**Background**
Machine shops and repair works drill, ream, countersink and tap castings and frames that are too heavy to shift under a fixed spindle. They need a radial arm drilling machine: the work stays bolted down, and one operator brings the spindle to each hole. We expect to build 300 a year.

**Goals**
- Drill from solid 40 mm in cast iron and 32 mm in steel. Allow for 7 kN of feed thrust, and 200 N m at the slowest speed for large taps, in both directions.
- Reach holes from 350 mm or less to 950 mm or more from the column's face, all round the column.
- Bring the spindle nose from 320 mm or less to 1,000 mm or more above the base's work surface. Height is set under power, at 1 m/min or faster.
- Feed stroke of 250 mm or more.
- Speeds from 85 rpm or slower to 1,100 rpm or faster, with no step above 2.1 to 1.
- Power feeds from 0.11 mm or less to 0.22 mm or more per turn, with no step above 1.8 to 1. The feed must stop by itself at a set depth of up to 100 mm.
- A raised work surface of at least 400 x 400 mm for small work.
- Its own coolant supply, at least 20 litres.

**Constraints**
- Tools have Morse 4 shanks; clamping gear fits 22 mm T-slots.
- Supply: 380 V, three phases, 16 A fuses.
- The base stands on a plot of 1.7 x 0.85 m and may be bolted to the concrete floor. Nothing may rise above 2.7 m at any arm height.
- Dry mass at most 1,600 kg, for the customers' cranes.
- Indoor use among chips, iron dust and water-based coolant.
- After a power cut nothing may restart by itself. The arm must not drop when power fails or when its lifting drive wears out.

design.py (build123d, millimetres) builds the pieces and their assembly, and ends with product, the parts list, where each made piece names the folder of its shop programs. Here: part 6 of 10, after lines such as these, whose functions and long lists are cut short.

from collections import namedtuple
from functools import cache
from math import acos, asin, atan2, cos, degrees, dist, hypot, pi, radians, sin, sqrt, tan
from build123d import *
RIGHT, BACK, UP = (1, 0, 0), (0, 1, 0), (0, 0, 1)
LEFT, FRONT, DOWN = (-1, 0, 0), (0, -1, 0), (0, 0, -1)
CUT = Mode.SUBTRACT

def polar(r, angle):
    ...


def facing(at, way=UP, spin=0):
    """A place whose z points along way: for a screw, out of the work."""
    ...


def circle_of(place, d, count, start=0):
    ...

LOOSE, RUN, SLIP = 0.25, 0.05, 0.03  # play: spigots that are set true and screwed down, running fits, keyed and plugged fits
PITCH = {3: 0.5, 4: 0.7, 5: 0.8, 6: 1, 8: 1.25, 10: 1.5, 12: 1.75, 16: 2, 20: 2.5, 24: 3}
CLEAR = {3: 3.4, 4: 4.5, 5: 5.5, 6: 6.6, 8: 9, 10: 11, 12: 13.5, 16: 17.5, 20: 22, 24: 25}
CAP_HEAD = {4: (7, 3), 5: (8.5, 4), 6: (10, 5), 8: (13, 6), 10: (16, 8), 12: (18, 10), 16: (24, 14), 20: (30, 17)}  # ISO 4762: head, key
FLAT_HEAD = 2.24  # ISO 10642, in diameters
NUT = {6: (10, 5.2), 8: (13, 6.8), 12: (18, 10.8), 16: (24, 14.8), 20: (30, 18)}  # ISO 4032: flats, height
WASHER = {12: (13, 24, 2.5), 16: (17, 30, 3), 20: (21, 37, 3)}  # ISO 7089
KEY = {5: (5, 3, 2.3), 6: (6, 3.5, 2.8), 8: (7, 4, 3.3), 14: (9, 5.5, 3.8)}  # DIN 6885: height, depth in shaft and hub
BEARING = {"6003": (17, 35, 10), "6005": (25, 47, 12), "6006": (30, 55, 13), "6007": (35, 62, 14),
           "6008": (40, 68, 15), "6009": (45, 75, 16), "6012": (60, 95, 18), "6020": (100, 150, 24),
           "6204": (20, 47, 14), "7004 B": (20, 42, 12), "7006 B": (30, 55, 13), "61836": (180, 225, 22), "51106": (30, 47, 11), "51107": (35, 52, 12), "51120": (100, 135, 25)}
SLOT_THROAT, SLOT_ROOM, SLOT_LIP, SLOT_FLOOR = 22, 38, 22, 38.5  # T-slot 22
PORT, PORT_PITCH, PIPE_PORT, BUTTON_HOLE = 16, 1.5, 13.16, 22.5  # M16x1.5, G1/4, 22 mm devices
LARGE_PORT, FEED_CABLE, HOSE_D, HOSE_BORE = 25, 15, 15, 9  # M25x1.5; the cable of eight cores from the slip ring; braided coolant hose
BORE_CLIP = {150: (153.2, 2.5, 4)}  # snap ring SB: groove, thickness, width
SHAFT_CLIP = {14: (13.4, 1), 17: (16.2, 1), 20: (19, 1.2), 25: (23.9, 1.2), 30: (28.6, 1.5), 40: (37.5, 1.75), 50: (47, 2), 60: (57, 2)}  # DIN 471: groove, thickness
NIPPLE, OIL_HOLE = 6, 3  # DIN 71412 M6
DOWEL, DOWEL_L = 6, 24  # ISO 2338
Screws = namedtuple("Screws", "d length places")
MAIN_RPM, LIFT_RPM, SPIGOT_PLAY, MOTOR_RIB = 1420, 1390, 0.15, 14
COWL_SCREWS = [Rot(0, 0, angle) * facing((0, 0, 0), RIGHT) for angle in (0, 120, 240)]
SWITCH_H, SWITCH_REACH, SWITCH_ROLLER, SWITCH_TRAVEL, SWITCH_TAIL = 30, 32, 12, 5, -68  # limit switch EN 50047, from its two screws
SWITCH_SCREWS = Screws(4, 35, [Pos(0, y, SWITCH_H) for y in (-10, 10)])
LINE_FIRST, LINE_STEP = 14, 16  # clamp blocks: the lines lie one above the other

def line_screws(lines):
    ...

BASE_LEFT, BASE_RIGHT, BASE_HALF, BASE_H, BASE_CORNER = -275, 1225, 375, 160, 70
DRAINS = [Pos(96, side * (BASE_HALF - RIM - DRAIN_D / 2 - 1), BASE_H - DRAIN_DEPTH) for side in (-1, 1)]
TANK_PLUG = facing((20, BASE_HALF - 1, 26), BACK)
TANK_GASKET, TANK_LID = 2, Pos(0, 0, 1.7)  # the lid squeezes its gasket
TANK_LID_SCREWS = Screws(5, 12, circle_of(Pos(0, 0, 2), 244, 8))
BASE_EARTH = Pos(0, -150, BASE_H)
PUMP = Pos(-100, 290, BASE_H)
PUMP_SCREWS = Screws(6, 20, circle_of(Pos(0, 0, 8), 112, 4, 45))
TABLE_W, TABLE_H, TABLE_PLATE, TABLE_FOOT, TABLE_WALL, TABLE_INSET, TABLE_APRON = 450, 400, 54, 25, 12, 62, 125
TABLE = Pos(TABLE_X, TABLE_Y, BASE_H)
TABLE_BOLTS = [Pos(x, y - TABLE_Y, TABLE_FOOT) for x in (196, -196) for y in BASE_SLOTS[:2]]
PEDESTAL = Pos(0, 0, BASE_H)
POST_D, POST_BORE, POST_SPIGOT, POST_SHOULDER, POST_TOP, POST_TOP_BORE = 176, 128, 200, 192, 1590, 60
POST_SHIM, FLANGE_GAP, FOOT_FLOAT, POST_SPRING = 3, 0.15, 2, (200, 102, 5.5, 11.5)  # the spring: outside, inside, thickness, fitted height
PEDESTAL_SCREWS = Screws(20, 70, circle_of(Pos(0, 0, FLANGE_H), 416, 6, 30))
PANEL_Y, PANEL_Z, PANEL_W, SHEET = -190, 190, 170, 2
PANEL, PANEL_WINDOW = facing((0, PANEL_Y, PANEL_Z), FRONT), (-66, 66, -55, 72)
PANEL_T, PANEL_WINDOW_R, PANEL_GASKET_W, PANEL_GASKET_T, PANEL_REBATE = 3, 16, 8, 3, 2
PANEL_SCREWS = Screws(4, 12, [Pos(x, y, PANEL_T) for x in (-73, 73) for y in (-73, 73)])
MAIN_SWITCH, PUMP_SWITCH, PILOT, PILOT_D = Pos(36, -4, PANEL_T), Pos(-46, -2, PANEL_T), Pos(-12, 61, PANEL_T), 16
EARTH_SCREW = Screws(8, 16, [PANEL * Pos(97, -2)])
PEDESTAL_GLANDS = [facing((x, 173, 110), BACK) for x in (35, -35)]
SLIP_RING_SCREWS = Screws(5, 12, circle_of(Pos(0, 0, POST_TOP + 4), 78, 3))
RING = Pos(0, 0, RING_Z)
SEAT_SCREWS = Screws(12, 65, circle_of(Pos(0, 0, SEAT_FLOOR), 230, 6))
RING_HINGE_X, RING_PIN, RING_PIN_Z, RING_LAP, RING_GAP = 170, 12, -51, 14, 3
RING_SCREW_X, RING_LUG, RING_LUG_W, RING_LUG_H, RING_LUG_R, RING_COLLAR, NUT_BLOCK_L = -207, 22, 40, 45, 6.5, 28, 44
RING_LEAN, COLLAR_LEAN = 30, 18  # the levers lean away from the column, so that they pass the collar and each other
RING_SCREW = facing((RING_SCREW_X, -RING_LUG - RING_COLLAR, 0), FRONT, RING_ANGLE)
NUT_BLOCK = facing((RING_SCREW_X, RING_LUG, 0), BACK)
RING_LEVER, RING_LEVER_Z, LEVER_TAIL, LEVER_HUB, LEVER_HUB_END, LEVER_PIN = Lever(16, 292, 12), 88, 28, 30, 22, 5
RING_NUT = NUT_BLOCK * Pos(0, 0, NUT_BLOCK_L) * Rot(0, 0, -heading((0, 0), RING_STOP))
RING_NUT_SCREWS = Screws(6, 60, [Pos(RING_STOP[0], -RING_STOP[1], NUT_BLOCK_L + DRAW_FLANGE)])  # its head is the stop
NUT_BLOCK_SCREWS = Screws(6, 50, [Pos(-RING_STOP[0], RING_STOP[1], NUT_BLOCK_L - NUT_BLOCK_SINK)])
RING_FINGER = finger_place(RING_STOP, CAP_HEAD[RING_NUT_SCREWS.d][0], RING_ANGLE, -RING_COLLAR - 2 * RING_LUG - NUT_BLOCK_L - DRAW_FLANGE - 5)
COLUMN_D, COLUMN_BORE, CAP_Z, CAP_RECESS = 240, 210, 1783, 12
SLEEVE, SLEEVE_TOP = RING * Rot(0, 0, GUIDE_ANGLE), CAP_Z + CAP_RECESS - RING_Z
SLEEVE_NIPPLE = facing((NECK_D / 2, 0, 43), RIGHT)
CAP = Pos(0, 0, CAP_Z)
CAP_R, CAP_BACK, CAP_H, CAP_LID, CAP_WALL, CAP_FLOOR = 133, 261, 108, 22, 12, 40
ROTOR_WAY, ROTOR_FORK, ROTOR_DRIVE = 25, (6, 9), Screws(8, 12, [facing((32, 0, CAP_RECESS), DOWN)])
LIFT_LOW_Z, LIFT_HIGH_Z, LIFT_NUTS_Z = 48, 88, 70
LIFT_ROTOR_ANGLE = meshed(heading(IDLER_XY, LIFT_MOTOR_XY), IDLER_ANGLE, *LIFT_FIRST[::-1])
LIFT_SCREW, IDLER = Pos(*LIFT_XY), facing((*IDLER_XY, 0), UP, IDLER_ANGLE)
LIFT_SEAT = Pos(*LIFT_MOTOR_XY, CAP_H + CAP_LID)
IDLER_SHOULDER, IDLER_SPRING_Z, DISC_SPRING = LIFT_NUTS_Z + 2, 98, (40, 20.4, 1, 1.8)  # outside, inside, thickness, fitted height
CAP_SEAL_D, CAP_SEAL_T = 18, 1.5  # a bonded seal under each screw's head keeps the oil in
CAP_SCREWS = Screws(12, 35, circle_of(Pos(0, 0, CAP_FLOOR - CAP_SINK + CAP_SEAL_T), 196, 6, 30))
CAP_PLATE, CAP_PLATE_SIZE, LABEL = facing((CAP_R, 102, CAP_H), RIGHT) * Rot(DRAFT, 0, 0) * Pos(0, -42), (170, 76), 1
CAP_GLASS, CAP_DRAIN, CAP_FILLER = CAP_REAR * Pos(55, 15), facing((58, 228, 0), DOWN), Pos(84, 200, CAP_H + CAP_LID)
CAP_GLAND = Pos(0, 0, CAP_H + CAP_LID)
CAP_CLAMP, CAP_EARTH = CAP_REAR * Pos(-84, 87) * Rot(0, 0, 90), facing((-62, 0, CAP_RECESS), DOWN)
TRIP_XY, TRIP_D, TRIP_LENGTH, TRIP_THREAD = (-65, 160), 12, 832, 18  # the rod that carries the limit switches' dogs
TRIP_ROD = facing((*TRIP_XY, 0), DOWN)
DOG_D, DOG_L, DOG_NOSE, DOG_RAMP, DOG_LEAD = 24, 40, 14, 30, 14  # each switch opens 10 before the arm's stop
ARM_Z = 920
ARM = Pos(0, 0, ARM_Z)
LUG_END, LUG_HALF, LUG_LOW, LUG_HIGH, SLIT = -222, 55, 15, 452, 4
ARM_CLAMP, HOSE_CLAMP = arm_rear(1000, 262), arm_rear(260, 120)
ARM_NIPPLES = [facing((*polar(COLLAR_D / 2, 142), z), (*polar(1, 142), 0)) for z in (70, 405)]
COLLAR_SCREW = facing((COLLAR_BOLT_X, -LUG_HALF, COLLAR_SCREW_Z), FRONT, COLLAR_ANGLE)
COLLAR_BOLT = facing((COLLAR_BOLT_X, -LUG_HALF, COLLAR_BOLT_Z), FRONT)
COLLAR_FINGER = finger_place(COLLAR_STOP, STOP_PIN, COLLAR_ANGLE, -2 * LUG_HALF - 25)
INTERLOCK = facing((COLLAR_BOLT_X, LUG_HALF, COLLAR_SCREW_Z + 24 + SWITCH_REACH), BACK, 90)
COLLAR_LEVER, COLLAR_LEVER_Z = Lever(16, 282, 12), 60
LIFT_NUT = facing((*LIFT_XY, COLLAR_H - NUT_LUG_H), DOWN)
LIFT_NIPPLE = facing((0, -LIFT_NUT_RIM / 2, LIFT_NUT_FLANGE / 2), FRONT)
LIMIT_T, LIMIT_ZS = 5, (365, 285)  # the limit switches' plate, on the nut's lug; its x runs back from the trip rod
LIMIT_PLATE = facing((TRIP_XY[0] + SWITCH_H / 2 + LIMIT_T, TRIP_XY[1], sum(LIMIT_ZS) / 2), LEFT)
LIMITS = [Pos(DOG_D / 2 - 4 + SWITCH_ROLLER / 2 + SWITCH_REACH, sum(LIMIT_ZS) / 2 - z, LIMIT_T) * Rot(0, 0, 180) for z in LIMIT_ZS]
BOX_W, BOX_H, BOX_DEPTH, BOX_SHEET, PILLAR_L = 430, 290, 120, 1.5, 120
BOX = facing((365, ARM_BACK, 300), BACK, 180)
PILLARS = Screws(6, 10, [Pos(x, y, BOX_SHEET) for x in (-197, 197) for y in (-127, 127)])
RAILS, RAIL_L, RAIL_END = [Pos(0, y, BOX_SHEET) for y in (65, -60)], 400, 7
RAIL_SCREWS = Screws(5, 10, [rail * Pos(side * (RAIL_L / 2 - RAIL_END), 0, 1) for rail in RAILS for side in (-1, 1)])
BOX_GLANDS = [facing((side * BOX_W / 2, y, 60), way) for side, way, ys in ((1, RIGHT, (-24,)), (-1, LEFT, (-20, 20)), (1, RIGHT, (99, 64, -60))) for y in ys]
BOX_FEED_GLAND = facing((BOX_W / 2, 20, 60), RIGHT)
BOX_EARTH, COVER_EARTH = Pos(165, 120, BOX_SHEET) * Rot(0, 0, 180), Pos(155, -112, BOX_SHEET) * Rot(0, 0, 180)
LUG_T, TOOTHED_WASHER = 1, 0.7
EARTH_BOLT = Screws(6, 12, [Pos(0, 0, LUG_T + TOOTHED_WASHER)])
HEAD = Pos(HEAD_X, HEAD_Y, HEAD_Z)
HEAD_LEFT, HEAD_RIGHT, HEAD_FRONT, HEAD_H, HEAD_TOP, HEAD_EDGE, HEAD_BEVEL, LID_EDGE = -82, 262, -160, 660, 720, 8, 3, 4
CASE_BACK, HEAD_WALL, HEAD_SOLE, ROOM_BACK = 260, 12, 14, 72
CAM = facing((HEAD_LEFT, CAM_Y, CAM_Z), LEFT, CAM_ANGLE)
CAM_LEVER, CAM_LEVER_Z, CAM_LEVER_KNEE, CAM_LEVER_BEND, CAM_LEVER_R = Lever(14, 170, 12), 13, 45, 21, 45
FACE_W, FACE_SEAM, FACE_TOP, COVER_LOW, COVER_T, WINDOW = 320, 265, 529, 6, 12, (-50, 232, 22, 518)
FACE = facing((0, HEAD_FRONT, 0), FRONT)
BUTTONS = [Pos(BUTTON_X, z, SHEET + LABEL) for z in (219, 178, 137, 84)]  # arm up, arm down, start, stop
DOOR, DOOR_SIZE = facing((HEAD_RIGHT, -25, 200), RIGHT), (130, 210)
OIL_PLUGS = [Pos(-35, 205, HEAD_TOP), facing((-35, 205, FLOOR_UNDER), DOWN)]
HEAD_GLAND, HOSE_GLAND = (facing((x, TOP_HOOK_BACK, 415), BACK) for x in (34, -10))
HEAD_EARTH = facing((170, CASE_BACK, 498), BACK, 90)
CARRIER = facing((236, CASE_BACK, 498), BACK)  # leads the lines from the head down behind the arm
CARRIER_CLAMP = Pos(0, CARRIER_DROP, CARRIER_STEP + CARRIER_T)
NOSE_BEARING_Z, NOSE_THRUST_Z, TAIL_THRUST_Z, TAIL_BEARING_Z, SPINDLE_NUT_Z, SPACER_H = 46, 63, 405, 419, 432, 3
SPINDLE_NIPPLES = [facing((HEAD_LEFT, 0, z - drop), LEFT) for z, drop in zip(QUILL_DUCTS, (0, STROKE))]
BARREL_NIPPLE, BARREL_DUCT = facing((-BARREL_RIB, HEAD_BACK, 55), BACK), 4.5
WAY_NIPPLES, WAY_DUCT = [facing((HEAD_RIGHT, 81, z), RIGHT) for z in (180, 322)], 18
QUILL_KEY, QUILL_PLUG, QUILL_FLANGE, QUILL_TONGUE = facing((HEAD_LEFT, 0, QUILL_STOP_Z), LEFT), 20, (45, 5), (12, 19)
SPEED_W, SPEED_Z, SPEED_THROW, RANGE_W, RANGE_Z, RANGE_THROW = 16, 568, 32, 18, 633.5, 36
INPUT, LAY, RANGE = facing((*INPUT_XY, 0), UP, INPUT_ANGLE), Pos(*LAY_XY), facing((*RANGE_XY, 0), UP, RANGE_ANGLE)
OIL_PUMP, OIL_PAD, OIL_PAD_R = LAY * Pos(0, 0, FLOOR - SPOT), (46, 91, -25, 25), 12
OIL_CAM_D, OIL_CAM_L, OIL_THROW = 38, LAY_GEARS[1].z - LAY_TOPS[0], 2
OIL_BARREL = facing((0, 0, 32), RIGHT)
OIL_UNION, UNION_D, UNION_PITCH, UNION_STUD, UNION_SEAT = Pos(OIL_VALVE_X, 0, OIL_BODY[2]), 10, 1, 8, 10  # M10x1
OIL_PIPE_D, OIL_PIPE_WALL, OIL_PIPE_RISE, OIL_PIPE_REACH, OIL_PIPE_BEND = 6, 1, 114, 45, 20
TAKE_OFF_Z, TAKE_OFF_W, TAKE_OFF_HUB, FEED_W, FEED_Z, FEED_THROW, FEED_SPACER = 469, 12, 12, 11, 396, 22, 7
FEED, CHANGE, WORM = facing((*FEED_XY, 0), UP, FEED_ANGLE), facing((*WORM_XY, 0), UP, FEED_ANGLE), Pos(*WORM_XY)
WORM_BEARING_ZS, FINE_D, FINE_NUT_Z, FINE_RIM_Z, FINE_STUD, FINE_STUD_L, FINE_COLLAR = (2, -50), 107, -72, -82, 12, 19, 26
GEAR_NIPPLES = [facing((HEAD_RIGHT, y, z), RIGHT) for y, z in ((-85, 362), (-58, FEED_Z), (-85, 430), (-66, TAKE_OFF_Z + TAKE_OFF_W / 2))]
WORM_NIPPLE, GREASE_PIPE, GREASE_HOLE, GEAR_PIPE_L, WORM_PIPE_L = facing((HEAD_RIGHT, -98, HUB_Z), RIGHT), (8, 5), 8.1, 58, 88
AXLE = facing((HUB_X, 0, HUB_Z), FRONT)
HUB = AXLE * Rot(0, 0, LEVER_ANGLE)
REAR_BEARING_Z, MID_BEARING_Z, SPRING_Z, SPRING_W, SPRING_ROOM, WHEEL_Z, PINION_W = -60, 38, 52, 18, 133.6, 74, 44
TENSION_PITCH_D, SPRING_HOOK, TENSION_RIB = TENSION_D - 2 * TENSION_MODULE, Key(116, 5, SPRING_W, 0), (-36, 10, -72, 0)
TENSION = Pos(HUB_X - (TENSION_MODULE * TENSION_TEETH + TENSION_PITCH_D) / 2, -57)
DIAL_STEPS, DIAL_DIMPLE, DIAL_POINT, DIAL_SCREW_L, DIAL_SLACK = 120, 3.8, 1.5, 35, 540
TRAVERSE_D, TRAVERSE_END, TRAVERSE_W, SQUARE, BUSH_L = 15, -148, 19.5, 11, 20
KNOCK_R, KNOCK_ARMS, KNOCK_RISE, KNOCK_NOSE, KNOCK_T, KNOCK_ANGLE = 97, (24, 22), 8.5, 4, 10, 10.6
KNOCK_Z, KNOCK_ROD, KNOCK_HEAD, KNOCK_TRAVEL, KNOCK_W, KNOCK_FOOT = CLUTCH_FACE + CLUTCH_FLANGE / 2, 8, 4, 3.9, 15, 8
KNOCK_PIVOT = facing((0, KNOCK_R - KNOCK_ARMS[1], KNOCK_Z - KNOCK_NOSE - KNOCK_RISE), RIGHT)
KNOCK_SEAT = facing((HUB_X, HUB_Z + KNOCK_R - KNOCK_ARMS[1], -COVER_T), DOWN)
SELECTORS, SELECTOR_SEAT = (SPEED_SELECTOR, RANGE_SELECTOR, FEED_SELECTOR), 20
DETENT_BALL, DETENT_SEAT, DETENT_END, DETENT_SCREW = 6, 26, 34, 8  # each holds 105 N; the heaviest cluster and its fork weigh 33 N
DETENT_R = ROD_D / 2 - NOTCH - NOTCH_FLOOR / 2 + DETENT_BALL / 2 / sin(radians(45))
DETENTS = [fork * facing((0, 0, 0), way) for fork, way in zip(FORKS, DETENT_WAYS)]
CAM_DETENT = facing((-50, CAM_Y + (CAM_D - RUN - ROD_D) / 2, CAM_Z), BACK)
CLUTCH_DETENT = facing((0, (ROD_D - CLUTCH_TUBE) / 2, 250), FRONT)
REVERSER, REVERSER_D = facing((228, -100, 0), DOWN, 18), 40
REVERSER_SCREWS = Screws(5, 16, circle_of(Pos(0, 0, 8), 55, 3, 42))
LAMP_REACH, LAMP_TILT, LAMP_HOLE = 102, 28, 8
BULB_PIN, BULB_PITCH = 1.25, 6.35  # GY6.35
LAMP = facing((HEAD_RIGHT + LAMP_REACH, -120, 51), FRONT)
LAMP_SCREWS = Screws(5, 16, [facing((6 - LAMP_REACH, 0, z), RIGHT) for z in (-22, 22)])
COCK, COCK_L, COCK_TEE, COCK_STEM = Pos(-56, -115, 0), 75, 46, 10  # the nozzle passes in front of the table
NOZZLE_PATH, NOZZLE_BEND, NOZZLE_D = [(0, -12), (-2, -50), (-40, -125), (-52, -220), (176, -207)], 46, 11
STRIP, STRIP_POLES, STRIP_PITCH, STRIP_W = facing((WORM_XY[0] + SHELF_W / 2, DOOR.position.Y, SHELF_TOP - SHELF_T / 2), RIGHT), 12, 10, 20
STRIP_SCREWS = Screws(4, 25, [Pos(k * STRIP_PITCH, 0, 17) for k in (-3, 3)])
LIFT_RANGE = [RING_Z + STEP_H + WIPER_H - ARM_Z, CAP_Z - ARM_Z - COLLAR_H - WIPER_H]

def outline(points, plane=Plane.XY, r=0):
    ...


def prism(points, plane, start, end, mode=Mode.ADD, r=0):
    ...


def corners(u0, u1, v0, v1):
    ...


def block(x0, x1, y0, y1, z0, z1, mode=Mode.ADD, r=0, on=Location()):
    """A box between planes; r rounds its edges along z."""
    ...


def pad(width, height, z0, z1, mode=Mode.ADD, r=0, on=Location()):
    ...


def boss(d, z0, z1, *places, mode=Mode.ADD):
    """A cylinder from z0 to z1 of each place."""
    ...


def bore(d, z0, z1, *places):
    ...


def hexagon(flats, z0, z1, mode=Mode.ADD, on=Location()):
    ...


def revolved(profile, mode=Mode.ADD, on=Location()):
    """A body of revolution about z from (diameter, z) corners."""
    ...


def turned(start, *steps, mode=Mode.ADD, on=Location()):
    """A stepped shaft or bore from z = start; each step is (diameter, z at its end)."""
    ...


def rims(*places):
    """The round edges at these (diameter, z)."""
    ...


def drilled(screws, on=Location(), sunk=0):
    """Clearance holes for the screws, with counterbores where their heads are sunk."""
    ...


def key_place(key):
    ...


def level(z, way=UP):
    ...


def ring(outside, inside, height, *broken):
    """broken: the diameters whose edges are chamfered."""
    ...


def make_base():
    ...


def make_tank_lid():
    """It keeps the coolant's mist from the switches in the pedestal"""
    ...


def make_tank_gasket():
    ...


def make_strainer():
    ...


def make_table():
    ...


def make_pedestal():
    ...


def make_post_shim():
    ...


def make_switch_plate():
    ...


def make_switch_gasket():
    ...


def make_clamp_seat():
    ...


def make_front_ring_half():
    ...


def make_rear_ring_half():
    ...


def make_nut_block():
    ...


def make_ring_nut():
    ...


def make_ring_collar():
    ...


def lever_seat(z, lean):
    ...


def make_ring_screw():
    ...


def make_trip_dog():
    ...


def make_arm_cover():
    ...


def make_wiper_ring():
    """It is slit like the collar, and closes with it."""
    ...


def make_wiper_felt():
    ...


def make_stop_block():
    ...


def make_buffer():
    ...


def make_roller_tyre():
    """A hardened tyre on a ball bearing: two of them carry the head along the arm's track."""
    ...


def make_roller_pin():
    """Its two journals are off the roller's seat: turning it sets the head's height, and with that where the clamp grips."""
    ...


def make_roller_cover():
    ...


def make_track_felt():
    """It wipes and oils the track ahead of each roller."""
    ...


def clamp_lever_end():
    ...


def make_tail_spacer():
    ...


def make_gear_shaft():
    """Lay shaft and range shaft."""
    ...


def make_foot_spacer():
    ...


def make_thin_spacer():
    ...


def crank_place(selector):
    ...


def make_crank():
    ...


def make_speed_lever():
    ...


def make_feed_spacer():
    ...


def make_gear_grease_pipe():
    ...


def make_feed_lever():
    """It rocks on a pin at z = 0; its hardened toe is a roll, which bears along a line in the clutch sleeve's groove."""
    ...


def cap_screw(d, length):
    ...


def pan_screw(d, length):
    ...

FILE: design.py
@cache
def flat_screw(d, length):
    head = FLAT_HEAD * d
    with BuildPart() as part:
        revolved([(0, -length), (d, -length), (d, (d - head) / 2), (head, 0), (0, 0)])
        hexagon(0.6 * d, -0.4 * d, 0, CUT)
    return part.part


@cache
def set_screw(d, length):
    with BuildPart() as part:
        boss(d, -length, 0)
        chamfer(part.edges().filter_by(GeomType.CIRCLE).sort_by(Axis.Z)[0], 0.6)
        hexagon(d / 2, -0.5 * d, 0, CUT)
    return part.part


def thumb_screw(d, length):
    with BuildPart() as part:
        turned(-length, (d, 0), (16, 10))
        chamfer(rims((16, 0), (16, 10)), 0.6)
        chamfer(rims((d, -length)), (d - DIAL_POINT) / 2)
    return part.part


def screwed(screws, *frames, kind=cap_screw):
    return [frame * place * kind(screws.d, screws.length) for frame in frames for place in screws.places]


@cache
def nut(d, flats, height):
    with BuildPart() as part:
        hexagon(flats, 0, height)
        edge = height / 10
        revolved([(d, 0), (flats - 0.1, 0), (1.16 * flats, edge), (1.16 * flats, height - edge), (flats - 0.1, height), (d, height)], Mode.INTERSECT)
    return part.part


def insert_nut(d, flats, height):
    """ISO 7040, with a nylon ring in its crown."""
    with BuildPart() as part:
        add(nut(d, flats, height))
        revolved([(d, height), (0.94 * flats, height), (0.8 * flats, 1.2 * d), (d, 1.2 * d)])
    return part.part

@cache
def washer(d):
    inside, outside, height = WASHER[d]
    return ring(outside, inside, height)


@cache
def dowel(d, length):
    with BuildPart() as part:
        boss(d, 0, length)
        chamfer(part.edges().filter_by(GeomType.CIRCLE), 0.5)
    return part.part


@cache
def ball(d):
    with BuildPart() as part:
        Sphere(d / 2)
    return part.part


@cache
def parallel_key(width, length):
    with BuildPart() as part:
        with BuildSketch():
            SlotOverall(length, width, rotation=90)
        extrude(amount=KEY[width][0])
    return part.part


def keyed(shaft, key, turn=0):
    return shaft * Rot(0, 0, turn) * key_place(key) * parallel_key(key.width, key.length)


@cache
def circlip(groove, outside, height, gap=4):
    with BuildPart() as part:
        boss(outside, 0, height)
        bore(groove, 0, height)
        block(0, outside, -gap / 2, gap / 2, 0, height, CUT)
    return part.part


@cache
def locknut(d, outside, height):
    with BuildPart() as part:
        face = d + 0.45 * (outside - d)
        revolved([(d, 0), (face, 0), (outside, height / 4), (outside, height), (d, height)])
        for angle in range(0, 360, 90):
            block(0.45 * outside, outside, -outside / 18, outside / 18, 0, height, CUT, on=Rot(0, 0, angle))
    return part.part


def ball_row(number, play=0):
    """A radial bearing's balls as one rib of the outer ring, which runs in the inner ring's raceway, as (diameter, z)"""
    inside, outside, width = BEARING[number]
    return corners(inside + 0.22 * (outside - inside) - 2 * play, (inside + outside) / 2, width / 3 - play, 2 * width / 3 + play)


@cache
def inner_ring(number):
    inside, outside, width = BEARING[number]
    with BuildPart() as part:
        add(ring(inside + 0.32 * (outside - inside), inside, width, inside))
        revolved(ball_row(number, RUN), CUT)
    return part.part


@cache
def outer_ring(number):
    inside, outside, width = BEARING[number]
    with BuildPart() as part:
        add(ring(outside, inside + 0.32 * (outside - inside) + 2 * RUN, width, outside))
        revolved(ball_row(number))
    return part.part


@cache
def shaft_washer(number):
    """The lower half of a thrust ball bearing, with its cage."""
    inside, outside, height = BEARING[number]
    return ring(outside, inside, 0.65 * height, inside)


@cache
def housing_washer(number):
    inside, outside, height = BEARING[number]
    with BuildPart() as part:
        boss(outside, 0.65 * height, height)
        bore(inside + 2, 0, height)
    return part.part


def balance_spring():
    """Flat spiral of 18 x 1 strip, in half turns. Wound to 3.3 N m, it gains 0.8 over the stroke; the quill asks 3.2, or 4 with a tool, and drags with 1."""
    half, first, rise, halves = 0.5, 17, 0.8, 50
    last, tip, wall = first + halves * rise, SPRING_HOOK.shaft / 2 + 2, SPRING_HOOK.width / 2
    with BuildPart() as part:
        with BuildSketch():
            with BuildLine():
                for side in (-half, half):
                    for k in range(halves):
                        way, centre, r = (-1) ** k, rise * (k % 2), first + k * rise + side
                        ThreePointArc((centre + way * r, 0), (centre, -way * r), (centre - way * r, 0))
                Polyline((first + half, 0), (first + half, 1), (12.5, 1), (12.5, -1), (first - 1.5, -1), (first - half, 0))
                Line((last - half, 0), (last + half, 0))
            make_face()
            Polygon(*corners(last, tip, wall - 2 * half, wall), align=None)
        extrude(amount=SPRING_W, dir=UP)
    return part.part


def t_bolt():
    """DIN 787 M20 for T-slot 22; z = 0 is the face under the lips."""
    with BuildPart() as part:
        pad(35, 35, -14, 0)
        boss(20, 0, 80)
    return part.part


@cache
def ball_knob(d, thread, neck=0):
    with BuildPart() as part:
        with Locations((0, 0, neck + 0.4 * d)):
            Sphere(d / 2)
        if neck:
            boss(d / 2, 0, neck)
        bore(d, -d, 0)
        bore(thread, 0, 1.5 * thread + 2)
    return part.part


@cache
def taper_knob(d, length, thread):
    with BuildPart() as part:
        revolved([(0, 0), (0.65 * d, 0), (1.05 * d, length), (0, length)])
        fillet(part.edges().filter_by(GeomType.CIRCLE).sort_by(Axis.Z)[-1], 0.3 * d)
        bore(thread, 0, 1.5 * thread + 2)
    return part.part


@cache
def gland():
    with BuildPart() as part:
        revolved([(0, -8), (PORT, -8), (PORT, 0), (15.2, 0), (15.2, 5.5), (21.2, 5.5), (21.2, 19), (15.2, 25), (0, 25)])
        hexagon(19, 0, 3.5)
        bore(10, -8, 25)
    return part.part


@cache
def large_gland():
    """M25x1.5; it grips 11 to 17."""
    with BuildPart() as part:
        revolved([(0, -9), (LARGE_PORT, -9), (LARGE_PORT, 0), (24, 0), (24, 8), (30, 8), (30, 24), (22, 31), (0, 31)])
        hexagon(30, 0, 5)
        bore(FEED_CABLE, -9, 31)
    return part.part


@cache
def screw_plug(window=False):
    with BuildPart() as part:
        boss(PORT, -10, 0)
        hexagon(22, 0, 7)
        if window:
            bore(15, 5, 7)
    return part.part


@cache
def breather_plug():
    with BuildPart() as part:
        turned(-10, (PORT, 0), (12, 10), (20, 15))
        fillet(rims((20, 15)), 3)
        hexagon(22, 0, 7)
        bore(6, -10, 10)
        bore(2, -7, 7, facing((0, 0, 8.5), RIGHT))
    return part.part


def oil_union():
    """The slot across its stud lets the oil pass the lifted ball."""
    with BuildPart() as part:
        boss(UNION_D, -UNION_STUD, 22)
        hexagon(14, 0, 6)
        hexagon(12, 11, 22)
        turned(-UNION_STUD, (OIL_PIPE_D - 2 * OIL_PIPE_WALL, UNION_SEAT), (OIL_PIPE_D, 22), mode=CUT)
        pad(UNION_D, 2, -UNION_STUD, 2 - UNION_STUD, CUT)
    return part.part


def bore_clip(d):
    groove, height, width = BORE_CLIP[d]
    return circlip(groove - 2 * width, groove, height, d / 8)


@cache
def shaft_clip(d):
    """DIN 471: it tapers toward its two lugs."""
    groove, height = SHAFT_CLIP[d]
    lugs = [Pos(*polar(groove / 2 + 2, side * degrees(asin(8.4 / (groove + 4))))) for side in (-1, 1)]
    with BuildPart() as part:
        boss(1.21 * groove, 0, height, Pos(-groove / 32, 0))
        boss(4.4, 0, height, *lugs)
        bore(2, 0, height, *lugs)
        bore(groove, 0, height)
        block(0, d, -2.5, 2.5, 0, height, CUT)
    return part.part


def lip_seal(inside, outside, width):
    """DIN 3760 A; its open side, toward the oil, is +z."""
    with BuildPart() as part:
        revolved([(inside + 2, 0), (outside + 0.2, 0), (outside + 0.2, width), (outside - 3, width), (outside - 3, 2), (inside + 4, 2),
                  (inside + 4, width - 1), (inside + 1, width - 1), (inside - 0.6, width - 2)])
    return part.part


def o_ring(outside, cord):
    with BuildPart() as part:
        Torus((outside - cord) / 2, cord / 2)
    return part.part


def strip_pole(k, side):
    """Where a wire enters the head's terminal strip: side 1 above, -1 below."""
    return facing(((k - (STRIP_POLES - 1) / 2) * STRIP_PITCH, side * STRIP_W / 2, 6), BACK if side > 0 else FRONT)


def terminal_strip():
    height = STRIP_SCREWS.places[0].position.Z
    with BuildPart() as part:
        pad(STRIP_POLES * STRIP_PITCH, STRIP_W, 0, height)
        bore(4, height - 5, height, *(Pos(strip_pole(k, side).position.X, 6 * side) for k in range(STRIP_POLES) for side in (-1, 1)))
        drilled(STRIP_SCREWS)
    return part.part


def disc_spring(outside, inside, thickness, height):
    with BuildPart() as part:
        revolved([(outside, 0), (outside, thickness), (inside + 2, height), (inside, height), (inside, height - thickness), (outside - 2, 0)])
    return part.part


@cache
def nipple():
    with BuildPart() as part:
        revolved([(0, -5.5), (NIPPLE, -5.5), (NIPPLE, 3), (4.5, 5), (6.5, 7), (6.5, 8), (4, 10), (0, 10)])
        hexagon(7, 0, 3)
        bore(2, -5.5, 8)
    return part.part


@cache
def earth_lug():
    with BuildPart() as part:
        boss(12, 0, LUG_T)
        block(0, 20, -3, 3, 0, LUG_T)
        boss(5, 11, 20, facing((0, 0, 3), RIGHT))
        bore(6.4, 0, LUG_T)
    return part.part


def toothed_washer():
    with BuildPart() as part:
        with BuildSketch():
            Circle(4.5)
            with PolarLocations(4.5, 8):
                Rectangle(2, 2)
            Circle(3.2, mode=CUT)
        extrude(amount=TOOTHED_WASHER)
    return part.part


@cache
def line_clamp(lines):
    """A split block that grips cables and hoses, which run along x."""
    screws = line_screws(lines)
    with BuildPart() as part:
        pad(20, 40, 0, screws.places[0].position.Z, r=3)
        for k, d in enumerate(lines):
            bore(d, -10, 10, line_place(k))
        drilled(screws)
    return part.part


def line_place(k):
    return facing((0, 0, LINE_FIRST + k * LINE_STEP), RIGHT)


def plunger_place():
    return facing((0, 0, SWITCH_H / 2), RIGHT)


@cache
def limit_switch():
    with BuildPart() as part:
        block(-50, 8, -15.5, 15.5, 0, SWITCH_H, r=3)
        block(8, 20, -12, 12, 3, SWITCH_H - 3)
        boss(18, SWITCH_TAIL, -50, plunger_place())
        bore(10.1, 4, 20, plunger_place())
        drilled(SWITCH_SCREWS)
    return part.part


@cache
def switch_plunger():
    with BuildPart() as part:
        boss(10, 4 + SWITCH_TRAVEL, SWITCH_REACH, plunger_place())
        boss(SWITCH_ROLLER, -2.5, 2.5, Pos(SWITCH_REACH, 0, SWITCH_H / 2))
    return part.part


def terminal_box_place(motor):
    return Rot(0, 0, motor.box_angle) * facing((0, 0, motor.box_z), RIGHT)


def motor_gland(motor):
    return terminal_box_place(motor) * facing((-56, 0, motor.d / 2 + 16), LEFT)


def motor_case(motor):
    """Flange, finned frame and terminal box; the shaft leaves toward -z."""
    r, top = motor.d / 2, motor.length - motor.cowl
    with BuildPart() as part:
        turned(-motor.spigot_h, (motor.spigot, 0), (motor.flange, motor.thick), (motor.d - 22, top), (motor.d - 4, top + 15))
        with BuildSketch(Plane.XY.offset(motor.thick + 16)):
            angles = [360 * k / motor.fins for k in range(motor.fins)]
            with Locations(*(Rot(0, 0, angle) * Pos(r - 8, 0) for angle in angles if angle % 90 != 45)):
                Rectangle(13, 4)
        extrude(amount=top - motor.thick - 16)
        if motor.rib_screws:
            for rib in COWL_SCREWS:
                block(-MOTOR_RIB / 2, MOTOR_RIB / 2, motor.thick + 16, top, r - 15, r - 1, on=rib)
                boss(8, r - 1, r + 2, *(rib * Pos(0, z) for z in motor.rib_screws))
        side = terminal_box_place(motor)
        pad(76, 76, r - 22, r + 32, r=8, on=side)
        pad(86, 86, r + 32, r + 38, r=10, on=side)
        loft([outline(corners(-h, h, -h, h), Plane(side).offset(r + z), 10) for h, z in ((41, 38), (37, 56))])
        boss(7, r + 38, r + 58, *circle_of(side, 84, 4, 45))
        boss(20, -56, 0, motor_gland(motor))
        bore(motor.hole, 0, motor.thick, *circle_of(Location(), motor.circle, 4, 45))
        turned(-motor.spigot_h, (motor.shaft + 0.1, 39.95), (motor.d / 2 + 1, top - 49.95), mode=CUT)
    return part.part


def motor_cowl(motor):
    start = motor.length - motor.cowl
    with BuildPart() as part:
        boss(motor.d, start, motor.length)
        fillet(part.edges().filter_by(GeomType.CIRCLE).sort_by(Axis.Z)[-1], 0.22 * motor.d)
        offset(amount=-2, openings=part.faces().sort_by(Axis.Z)[0])
        with Locations(*((x, y, motor.length) for x in range(-48, 49, 12) for y in range(-48, 49, 12) if dist((x, y), (0, 0)) < 0.24 * motor.d)):
            Box(8, 8, 6, mode=CUT)
        boss(8, motor.d / 2 - 1, motor.d / 2 + 3, *(place * Pos(0, start + 16) for place in COWL_SCREWS))
    return part.part


def motor_shaft(motor):
    with BuildPart() as part:
        turned(-motor.shaft_l, (motor.shaft, 40), (motor.d / 2, motor.length - motor.cowl - 50))
        with BuildSketch(Plane(key_place(motor.key))):
            SlotOverall(motor.key.length, motor.key.width, rotation=90)
        extrude(amount=KEY[motor.key.width][0])
    return part.part


def pump_case():
    with BuildPart() as part:
        turned(-135, (88, -105), (44, 0), (128, 8), (70, 40), (96, 160))
        fillet(part.edges().filter_by(GeomType.CIRCLE).sort_by(Axis.Z)[-1], 14)
        block(40, 72, -26, 26, 85, 140, r=5)
        turned(0, (18, 62), (HOSE_BORE, 82), on=facing((0, 0, 24), RIGHT))
        turned(-135, (30, -130), (74, -112), (12.1, 100.1), mode=CUT)
        drilled(PUMP_SCREWS)
    return part.part


def pump_rotor():
    with BuildPart() as part:
        turned(-127, (70, -115), (12, 100))
    return part.part


def slip_ring_case():
    with BuildPart() as part:
        turned(-70, (56, 0), (92, 4))
        turned(-40.1, (34.1, -4.9), (22.1, 4), mode=CUT)
        drilled(SLIP_RING_SCREWS, Pos(0, 0, -POST_TOP))
    return part.part


def slip_ring_rotor():
    """Ring drum, drive fork, and a neck that leads the cores through the cap's floor."""
    case, pin, gap = BASE_H + POST_TOP - CAP_Z, ROTOR_DRIVE.places[0].position.X, CAP_HEAD[ROTOR_DRIVE.d][0] + 2 * LOOSE
    with BuildPart() as part:
        turned(case - 40, (34, case - 5), (22, ROTOR_FORK[0]), (36, ROTOR_FORK[1]), (22, CAP_FLOOR + 8))
        block(0, pin + 10, -gap, gap, *ROTOR_FORK, r=2)
        block(pin - 10, pin + 11, -gap / 2, gap / 2, *ROTOR_FORK, CUT)
        bore(FEED_CABLE + 1, CAP_RECESS, CAP_FLOOR + 8)
    return part.part


def panel_body(bezel, height, square=False):
    """A 22 mm panel device: bezel or legend plate in front, threaded neck and contacts behind."""
    with BuildPart() as part:
        turned(-44, (21, -16), (22, 0))
        if square:
            pad(bezel, bezel, 0, height, r=4)
        else:
            boss(bezel, 0, height)
        bore(10.1, -20, height)
    return part.part


def button_cap(d, height):
    with BuildPart() as part:
        turned(-17, (10, 9), (d, 9 + height))
        fillet(part.edges().filter_by(GeomType.CIRCLE).sort_by(Axis.Z)[-1], height / 2.5)
    return part.part


def switch_knob(d, wing):
    with BuildPart() as part:
        turned(-19.9, (10, 6.1), (d, 16))
        pad(wing, 13, 16, 34, r=5)
        fillet(part.edges().group_by(Axis.Z)[-1], 3)
    return part.part


def pilot_lamp():
    with BuildPart() as part:
        turned(-40, (PILOT_D - 1, -16), (PILOT_D, 0), (21, 2), (16, 12))
        fillet(part.edges().filter_by(GeomType.CIRCLE).sort_by(Axis.Z)[-1], 6)
    return part.part


def reverser_body():
    with BuildPart() as part:
        turned(-60, (38, 0), (68, 14))
        bore(8.1, -20.1, 14)
        drilled(REVERSER_SCREWS, sunk=6)
    return part.part


def din_rail(length):
    half = [(13.5, 0), (13.5, 6.5), (17.5, 6.5), (17.5, 7.5), (12.5, 7.5), (12.5, 1)]
    with BuildPart() as part:
        prism(half + [(-y, z) for y, z in half[::-1]], Plane.YZ, -length / 2, length / 2)
        bore(CLEAR[RAIL_SCREWS.d], 0, 1, *(Pos(side * (length / 2 - RAIL_END), 0) for side in (-1, 1)))
    return part.part


@cache
def rail_device(width, height, depth, poles):
    """Switchgear whose foot clips behind the lips of a 35 mm rail."""
    with BuildPart() as part:
        pad(width, height, 4, 0.7 * depth)
        pad(width, 0.55 * height, 4, depth)
        pad(width, 35, 6.5, 7.5, CUT)
        pad(width, 33.8, 4, 6.5, CUT)
        if poles:
            bore(5, -6, 0, *(Pos(width * ((k + 0.5) / poles - 0.5), side * 0.39 * height, 0.7 * depth) for k in range(poles) for side in (-1, 1)))
    return part.part


def clipped(device, frame):
    return [frame * RAILS[device.rail] * Pos(x, 0) * rail_device(*device.size) for x in device.xs]


def pillar():
    with BuildPart() as part:
        hexagon(10, 0, PILLAR_L)
        boss(PILLARS.d, -PILLARS.length, 0)
        bore(PILLARS.d, PILLAR_L - 14, PILLAR_L)
    return part.part


def lamp_bracket():
    """The lamp's knuckle is the origin, its pivot z."""
    with BuildPart() as part:
        block(-LAMP_REACH, 6 - LAMP_REACH, -28, 22, -30, 30)
        prism([(-LAMP_REACH, -28), (-75, -20), (-60, -10), (-44, -10), (-44, 16), (-LAMP_REACH, 22)], Plane.XY, -14, 14)
        boss(10, -46, -12, facing((0, 0, 0), RIGHT))
        boss(9, 0, 28, facing((-60, 0, 0), BACK))
        boss(42, -12, 12)
        boss(18, -16, 16)
        bore(43, -4.1, 4.1)
        boss(10, -5, 5)
        drilled(LAMP_SCREWS)
    return part.part


def lamp_axis():
    return facing((0, -92, 0), RIGHT)


def bulb_seat():
    return lamp_axis() * level(-10, DOWN)


def bulb_pins():
    return circle_of(bulb_seat(), BULB_PITCH, 2)


def lamp_bulb():
    with BuildPart() as part:
        boss(12, 12, 36, bulb_seat())
        fillet(part.edges().filter_by(GeomType.CIRCLE), 4)
        pad(10, 4, 0, 16, r=1, on=bulb_seat())
        boss(BULB_PIN, -7.5, 0, *bulb_pins())
    return part.part


def lamp_shade():
    with BuildPart() as part:
        boss(84, -52, 52, lamp_axis())
        fillet(part.edges().filter_by(GeomType.CIRCLE).sort_by(Axis.X)[-1], 10)
        revolved([(0, -52), (74, -52), (30, -10), (0, -10)], CUT, lamp_axis())
        bore(BULB_PIN, -8, 0, *bulb_pins())
        boss(8, 10, 54, facing((0, 0, 0), FRONT))
        boss(40, -4.05, 4.05)
        bore(10.1, -5, 5)
    return part.part


def lamp_bezel():
    with BuildPart() as part:
        boss(86, -61, -52, lamp_axis())
        turned(-61, (72, -56), (78, -52), mode=CUT, on=lamp_axis())
    return part.part


def lamp_glass():
    with BuildPart() as part:
        boss(78, -56, -53, lamp_axis())
    return part.part


def lamp_gasket():
    with BuildPart() as part:
        revolved(corners(74, 78, -53, -51.8), on=lamp_axis())
    return part.part


def lamp_handle():
    with BuildPart() as part:
        prism([(-30, -134), (42, -134), (42, -138), (22, -143), (22, -152), (32, -153), (32, -160), (-40, -166), (-40, -159), (-10, -154),
               (-10, -143), (-30, -138)], Plane.XY, -8, 8, r=1.5)
    return part.part


def cock_body():
    branch = facing((0, 0, -COCK_TEE), LEFT)
    with BuildPart() as part:
        turned(-COCK_L, (17, -30), (14, 0), (10, 12))
        hexagon(17, -10, 0)
        turned(0, (14, 18), (22, 40), (HOSE_BORE, 58), on=branch)
        bore(PIPE_PORT, -COCK_L, 12 - COCK_L)
        bore(6, -COCK_L, 3 - COCK_TEE)
        bore(5, 0, 58, branch)
        bore(10.1, -8.1, 12, cock_plug_place())
    return part.part


def cock_plug_place():
    return facing((-29, 0, -COCK_TEE), FRONT)


def cock_plug():
    with BuildPart() as part:
        boss(10, -8, 14)
        pad(30, 7, 14, 24, r=3)
        bore(5, -6, 6, facing((0, 0, 0), RIGHT))
    return part.part


def nozzle():
    with BuildPart() as part:
        with BuildLine(Plane.XZ) as path:
            FilletPolyline((0, -2), *NOZZLE_PATH, radius=NOZZLE_BEND)
        with BuildSketch(Plane.XY.offset(-2)):
            Circle(NOZZLE_D / 2)
            Circle(3, mode=CUT)
        sweep(path=path.line)
        tip = Location(Plane(path.line @ 1, z_dir=path.line % 1))
        revolved([(7, -2), (13, -2), (13, 10), (5, 30), (3, 30)], on=tip)
        hexagon(15, -8, 0)
        boss(PIPE_PORT, 0, 9)
        bore(6.5, -9, 9)
    return part.part


def hose_tail():
    with BuildPart() as part:
        turned(-30, (HOSE_BORE, -HEAD_WALL), (PIPE_PORT, 0), (11, 22), (HOSE_BORE, 40))
        hexagon(17, 0, 5)
        hexagon(19, 14, 26)
        bore(6, -30, 40)
    return part.part


# ================================================================ words of the product
GREEN, BLACK, IRON, STEEL, BLACKENED = "#3a8a52 paint", "black plastic", "machined cast iron", "ground steel", "blackened steel"
BRIGHT, SHEATH, EARTH, HOSE = "#dcdce0 bare ground metal", "black rubber", "#9cc43c plastic", "#b5dbe6 plastic"
CAST, GEAR_STEEL, C45, ALLOY, MILD = "cast iron", "case-hardening steel 20MnCr5", "steel C45", "alloy steel 42CrMo4", "mild steel S235"
BRONZE, ALUMINIUM, DIAL_METAL, SHEET_STEEL = "bronze CuSn12", "aluminium 5052-H32", "aluminium 6061-T6", "steel DC01"


def spot(place, x=0, y=0, z=0):
    return [round(v, 4) for v in (place * Pos(x, y, z)).position]


def axis_of(place):
    return [round(v, 6) for v in place.z_axis.direction]


def one(*names):
    return [f"{name}-1" for name in names]


def many(name, count, first=1):
    count = len(count.places) if isinstance(count, Screws) else count
    return [f"{name}-{first + k}" for k in range(count)]


def rings(name, k=1):
    return [f"{name} inner-{k}", f"{name} outer-{k}"]


def made(material, finish, *names, **words):
    return {name: {"folder": name.lower().replace(" ", "_").replace("-", "_"), "material": material, "finish": finish, **words} for name in names}


def bought(what, finish=None, grams=None, **words):
    return {"bought": what, **({"finish": finish} if finish else {}), **({"grams": grams} if grams else {}), **words}


def standard(screws, norm="ISO4762"):
    return bought(f"{norm} M{screws.d}x{screws.length}", "zinc steel" if norm == "ISO7045" else BLACKENED)


def bearing(name, number):
    sizes = " x ".join(map(str, BEARING[number]))
    kind = {"5": "thrust ", "7": "sealed angular contact "}.get(number[0], "")
    what = f"BEARING {number}" if len(number) == 4 else f"{kind}ball bearing {number}, {sizes}"
    return {f"{name} {half}": bought(what, STEEL, material="bearing steel 100Cr6") for half in ("inner", "outer")}


def key_piece(key):
    return bought(f"parallel key DIN 6885 A {key.width} x {KEY[key.width][0]} x {key.length}", STEEL, material=C45)


def thread(male, d, pitch, z0, z1, on=Location()):
    return {"male": male, "d": d, "pitch": pitch, "from": spot(on, z=z0), "to": spot(on, z=z1)}


def lever_thread(male, lever, seat, on=Location()):
    return thread(male, lever.thread, PITCH[lever.thread], seat - 1.5 * lever.thread, seat, on)


def hinge(name, on, place, span=None, moves=None, **words):
    return {"name": name, "type": "hinge", "on": on, "moves": moves or name, "at": spot(place), "axis": axis_of(place), **({"range": span} if span else {}), **words}


def slide(name, on, place, span, moves=None, **words):
    return {**hinge(name, on, place, span, moves, **words), "type": "slide"}


def stop(joint, at, *between):
    return {"joint": joint, "at": at, "between": list(between)}


def couple(follows, drive, ratio, follower, driver):
    return {"follows": follows, "drive": drive, "ratio": ratio, "between": one(follower, driver)}


def put(copies, way=UP, travel=150, **words):
    return {"put": [copies] if isinstance(copies, str) else copies, "from": list(way), "travel": travel, **words}


def each(way, travel, *names):
    return [put(copy, way, travel) for copy in one(*names)]


def around(name, places, frame=Location(), travel=80):
    """Copies that each go in along their own axis."""
    return [put(f"{name}-{k + 1}", axis_of(frame * place), travel) for k, place in enumerate(places)]


def led(copies, *moves):
    return {"put": [copies] if isinstance(copies, str) else copies, "path": [list(move) for move in moves]}


def group(name, first, *steps):
    return {"group": name, "steps": [{"put": [first] if isinstance(first, str) else first}, *steps]}


def copies_in(steps):
    return [copy for step in steps for copy in (copies_in(step["steps"]) if "steps" in step else step["put"]) if not copy.startswith("@")]


def cable(d, finish, *points):
    return {"d": d, "finish": finish, "through": [[body, list(at), list(way)] for body, at, way in points]}


def out_of(body, place, z=0):
    return body, spot(place, z=z), axis_of(place)


def into(body, place, z=0):
    return body, spot(place, z=z), [-v for v in axis_of(place)]


def via(body, frame, *points):
    return [(body, spot(frame, *at), way) for at, way in points]


def gripped(body, clamp, k, way=1):
    """Where the k-th line passes a clamp block."""
    return (out_of if way > 0 else into)(body, clamp * line_place(k))


def earthed(body, lug):
    return out_of(body, lug * facing((20, 0, 3), RIGHT))


def terminal(device, k, side, pole=None):
    """Where wires enter the k-th such device in the control box, or one pole of it: side 1 above, -1 below."""
    width, height, depth, poles = device.size
    x = device.xs[k] + (0 if pole is None else width * ((pole + 0.5) / poles - 0.5))
    return ARM * BOX * RAILS[device.rail] * facing((x, side * height / 2, depth / 2), BACK if side > 0 else FRONT)


def jumper(start, end, bend=12):
    """Wires between two terminals in the control box."""
    a, b = terminal(*start), terminal(*end)
    run = b.position.X - a.position.X
    step, way = (bend, LEFT) if run < 0 else (-bend, RIGHT)
    along = [("arm", spot(a, step, 0, bend), way), ("arm", spot(b, -step, 0, bend), way)] if abs(run) > 3 * bend else []
    return cable(4, SHEATH, out_of("arm", a), *along, into("arm", b))


if __name__ == "__main__":
    panel, ring_screw = PEDESTAL * PANEL, RING * RING_SCREW
    ring_lever, collar_lever = ring_screw * lever_seat(RING_LEVER_Z, RING_LEAN), ARM * COLLAR_SCREW * lever_seat(COLLAR_LEVER_Z, COLLAR_LEAN)
    lift, idler, lift_seat, lift_nut = CAP * LIFT_SCREW, CAP * IDLER, CAP * LIFT_SEAT, ARM * LIFT_NUT
    lift_rotor, lift_thrust = lift_seat * Rot(0, 0, LIFT_ROTOR_ANGLE), lift * facing((0, 0, CAP_FLOOR), DOWN)
    box, bolt_end = ARM * BOX, ARM * COLLAR_BOLT * facing((0, 0, -2 * LUG_HALF), DOWN)
    box_top, collar_screw, nut_block, limit_plate = PILLAR_L + 2 * BOX_SHEET, ARM * COLLAR_SCREW, RING * NUT_BLOCK, ARM * LIMIT_PLATE
    box_cover, pinion, trip_rod, carrier = box * facing((0, 0, box_top), DOWN), lift_rotor * Pos(0, 0, LIFT_HIGH_Z - CAP_H - CAP_LID), CAP * TRIP_ROD, HEAD * CARRIER
    earths = [BASE_EARTH, box * BOX_EARTH, box_cover * COVER_EARTH, CAP * CAP_EARTH, HEAD * HEAD_EARTH]
    oil_pump, quill_key, tension = HEAD * OIL_PUMP, HEAD * QUILL_KEY, HEAD * TENSION
    oil_plunger = oil_pump * OIL_BARREL * Pos(0, 0, OIL_CAM_D / 2)
    switches = [*(limit_plate * place for place in LIMITS), ARM * INTERLOCK]
    trip_dogs = [facing((*TRIP_XY, ARM_Z + z + end - way[2] * DOG_LEAD), way) for z, end, way in zip(LIMIT_ZS, LIFT_RANGE[::-1], (UP, DOWN))]
    head_nipples = [HEAD * place for place in (*SPINDLE_NIPPLES, BARREL_NIPPLE, *WAY_NIPPLES, *GEAR_NIPPLES, WORM_NIPPLE)]
    nipples = [SLEEVE * SLEEVE_NIPPLE, *(ARM * place for place in ARM_NIPPLES), lift_nut * LIFT_NIPPLE, *head_nipples]
    hub_pins = [screw * facing((0, -LEVER_HUB / 2, z), BACK) for screw, z in ((ring_screw, RING_LEVER_Z), (collar_screw, COLLAR_LEVER_Z))]
    fingers = [place * facing((x, 0, 0), RIGHT) for place, x in ((ring_screw * RING_FINGER, -9), (collar_screw * COLLAR_FINGER, -23))]
    disc_springs = [idler * facing((0, 0, IDLER_SPRING_Z + k * DISC_SPRING[3]), way) for k, way in ((0, UP), (2, DOWN), (2, UP))]
    cap_clamp, hose_clamp, loop_clamps = CAP * CAP_CLAMP, ARM * HOSE_CLAMP, [ARM * ARM_CLAMP, carrier * CARRIER_CLAMP]
    face, axle, hub, cam, lid = HEAD * FACE, HEAD * AXLE, HEAD * HUB, HEAD * CAM, HEAD * Pos(0, 0, HEAD_TOP)
    lay, ranger, feed, change, worm = HEAD * LAY, HEAD * RANGE, HEAD * FEED, HEAD * CHANGE, HEAD * WORM
    cam_grip, cam_pin = cam * Pos(0, 0, CAM_LEVER_Z) * clamp_lever_end(), cam * facing((0, -15, CAM_LEVER_Z), BACK)
    cam_detent, tail_thrust = HEAD * CAM_DETENT, HEAD * facing((0, 0, TAIL_BEARING_Z - SPACER_H), DOWN)
    speed_cluster = HEAD * INPUT * facing((0, 0, SPEED_Z + 1.5 * SPEED_W), DOWN)

    range_cluster, feed_cluster = ranger * Pos(0, 0, RANGE_Z - RANGE_W / 2), change * Pos(0, 0, FEED_Z - 1.5 * FEED_W)
    selectors = [HEAD * selector.place for selector in SELECTORS]
    sockets = [HEAD * selector.place * selector.socket for selector in SELECTORS]
    cranks = [HEAD * selector.place * crank_place(selector) for selector in SELECTORS]
    detents, dowel_pin = [*(HEAD * place for place in DETENTS), hub * CLUTCH_DETENT], Pos(0, 0, -DOWEL_L / 2) * dowel(DOWEL, DOWEL_L)
    knock_pivot, knock_plunger, knock_seat, strip = axle * KNOCK_PIVOT, axle * Pos(0, KNOCK_R, KNOCK_Z), face * KNOCK_SEAT, HEAD * STRIP
    knock_spring = -HEAD_FRONT - COVER_T - KNOCK_Z - KNOCK_HEAD
    fine_nut, reverser, lamp = worm * facing((0, 0, FINE_NUT_Z), DOWN), HEAD * REVERSER, HEAD * LAMP
    lamp_head, cock, door = lamp * Rot(0, 0, LAMP_TILT), HEAD * COCK, HEAD * DOOR
    devices = [panel * MAIN_SWITCH, panel * PUMP_SWITCH, panel * PILOT, *(face * place for place in BUTTONS)]
    glands = [*(PEDESTAL * place for place in PEDESTAL_GLANDS), *(box * place for place in BOX_GLANDS), HEAD * HEAD_GLAND]
    cap_gland, feed_gland, hose_gland = CAP * CAP_GLAND, box * BOX_FEED_GLAND, HEAD * HOSE_GLAND
    strainer, bolt, wiper_ring, wiper_felt, buffer, rail, box_pillar = make_strainer(), t_bolt(), make_wiper_ring(), make_wiper_felt(), make_buffer(), din_rail(RAIL_L), pillar()
    roller_tyre, roller_pin, roller_cover = make_roller_tyre(), make_roller_pin(), make_roller_cover()
    stop_block, gear_grease_pipe, bonded_seal = make_stop_block(), make_gear_grease_pipe(), ring(CAP_SEAL_D, CAP_SCREWS.d, CAP_SEAL_T)
    trip_dog, arm_cover, track_felt, clutch_spring = make_trip_dog(), make_arm_cover(), make_track_felt(), disc_spring(*DISC_SPRING)
    post_shim, post_spring = make_post_shim(), disc_spring(*POST_SPRING)
    tail_spacer, feed_spacer, gear_shaft, crank = make_tail_spacer(), make_feed_spacer(), make_gear_shaft(), make_crank()
    foot_spacer, thin_spacer, speed_lever, feed_lever = make_foot_spacer(), make_thin_spacer(), make_speed_lever(), make_feed_lever()
    button, push_cap, bush, detent_spring = panel_body(29, 6), button_cap(27, 5), ring(TRAVERSE_D + 2, TRAVERSE_D, BUSH_L), ring(5.8, 3.4, DETENT_SEAT - DETENT_R - DETENT_BALL / 2)

    assembly = Compound(children=[
        Location() * make_base(),  # Base-1
        *[place * strainer for place in DRAINS],  # Strainer
        *[place * screw_plug() for place in (TANK_PLUG, HEAD * OIL_PLUGS[1], CAP * CAP_DRAIN)],  # Screw plug
        *[place * breather_plug() for place in (HEAD * OIL_PLUGS[0], CAP * CAP_FILLER)],  # Breather plug
        PEDESTAL * make_tank_gasket(),  # Tank gasket-1
        PEDESTAL * TANK_LID * make_tank_lid(),  # Tank lid-1
        *screwed(TANK_LID_SCREWS, PEDESTAL * TANK_LID, kind=pan_screw),  # Tank lid screw
        *[place * earth_lug() for place in earths],  # Earth lug
        *[place * Pos(0, 0, LUG_T) * toothed_washer() for place in earths],  # Earth washer
        *screwed(EARTH_BOLT, *earths[:2], *earths[3:]),  # Earth bolt
        *[place * nipple() for place in nipples],  # Grease nipple
        PUMP * pump_case(),  # Pump case-1
        PUMP * pump_rotor(),  # Pump rotor-1
        *screwed(PUMP_SCREWS, PUMP),  # Pump screw
        TABLE * make_table(),  # Table-1
        *[TABLE * place * Pos(0, 0, -TABLE_FOOT - SLOT_LIP) * bolt for place in TABLE_BOLTS],  # Table bolt
        *[TABLE * place * washer(20) for place in TABLE_BOLTS],  # Bolt washer
        *[TABLE * place * Pos(0, 0, WASHER[20][2]) * nut(20, *NUT[20]) for place in TABLE_BOLTS],  # Bolt nut

        PEDESTAL * make_pedestal(),  # Pedestal-1
        *screwed(PEDESTAL_SCREWS, PEDESTAL),  # Pedestal screw
        panel * make_switch_plate(),  # Switch plate-1
        panel * make_switch_gasket(),  # Switch gasket-1
        *screwed(PANEL_SCREWS, panel, kind=pan_screw),  # Switch plate screw
        *screwed(EARTH_SCREW, PEDESTAL),  # Earth screw
        devices[0] * panel_body(72, 6, True),  # Main switch-1
        devices[0] * Rot(0, 0, 48) * switch_knob(68, 62),  # Main switch knob-1
        devices[1] * panel_body(58, 6, True),  # Pump switch-1
        devices[1] * Rot(0, 0, 118) * switch_knob(32, 52),  # Pump switch knob-1
        devices[2] * pilot_lamp(),  # Pilot lamp-1
        devices[2] * Pos(0, 0, -PANEL_T - 5) * nut(PILOT_D, 19, 5),  # Pilot nut-1
        *[place * Pos(0, 0, -wall - 6) * nut(22, 27, 6) for wall, places in ((PANEL_T, devices[:2]), (SHEET + LABEL, devices[3:])) for place in places],  # Device nut
        *[place * gland() for place in glands],  # Gland
        *[place * large_gland() for place in (cap_gland, feed_gland, hose_gland)],  # Large gland
        RING * make_clamp_seat(),  # Clamp seat-1
        *screwed(SEAT_SCREWS, RING),  # Seat screw
        RING * make_front_ring_half(),  # Front ring half-1
        RING * make_rear_ring_half(),  # Rear ring half-1
        RING * Pos(RING_HINGE_X, 0, RING_PIN_Z) * dowel(RING_PIN, 80),  # Ring pin-1
        nut_block * make_nut_block(),  # Nut block-1
        *screwed(NUT_BLOCK_SCREWS, nut_block),  # Nut block screw
        RING * RING_NUT * make_ring_nut(),  # Ring nut-1
        *screwed(RING_NUT_SCREWS, nut_block),  # Ring nut screw
        ring_screw * Pos(0, 0, -RING_COLLAR) * make_ring_collar(),  # Ring collar-1
        ring_screw * make_ring_screw(),  # Ring screw-1
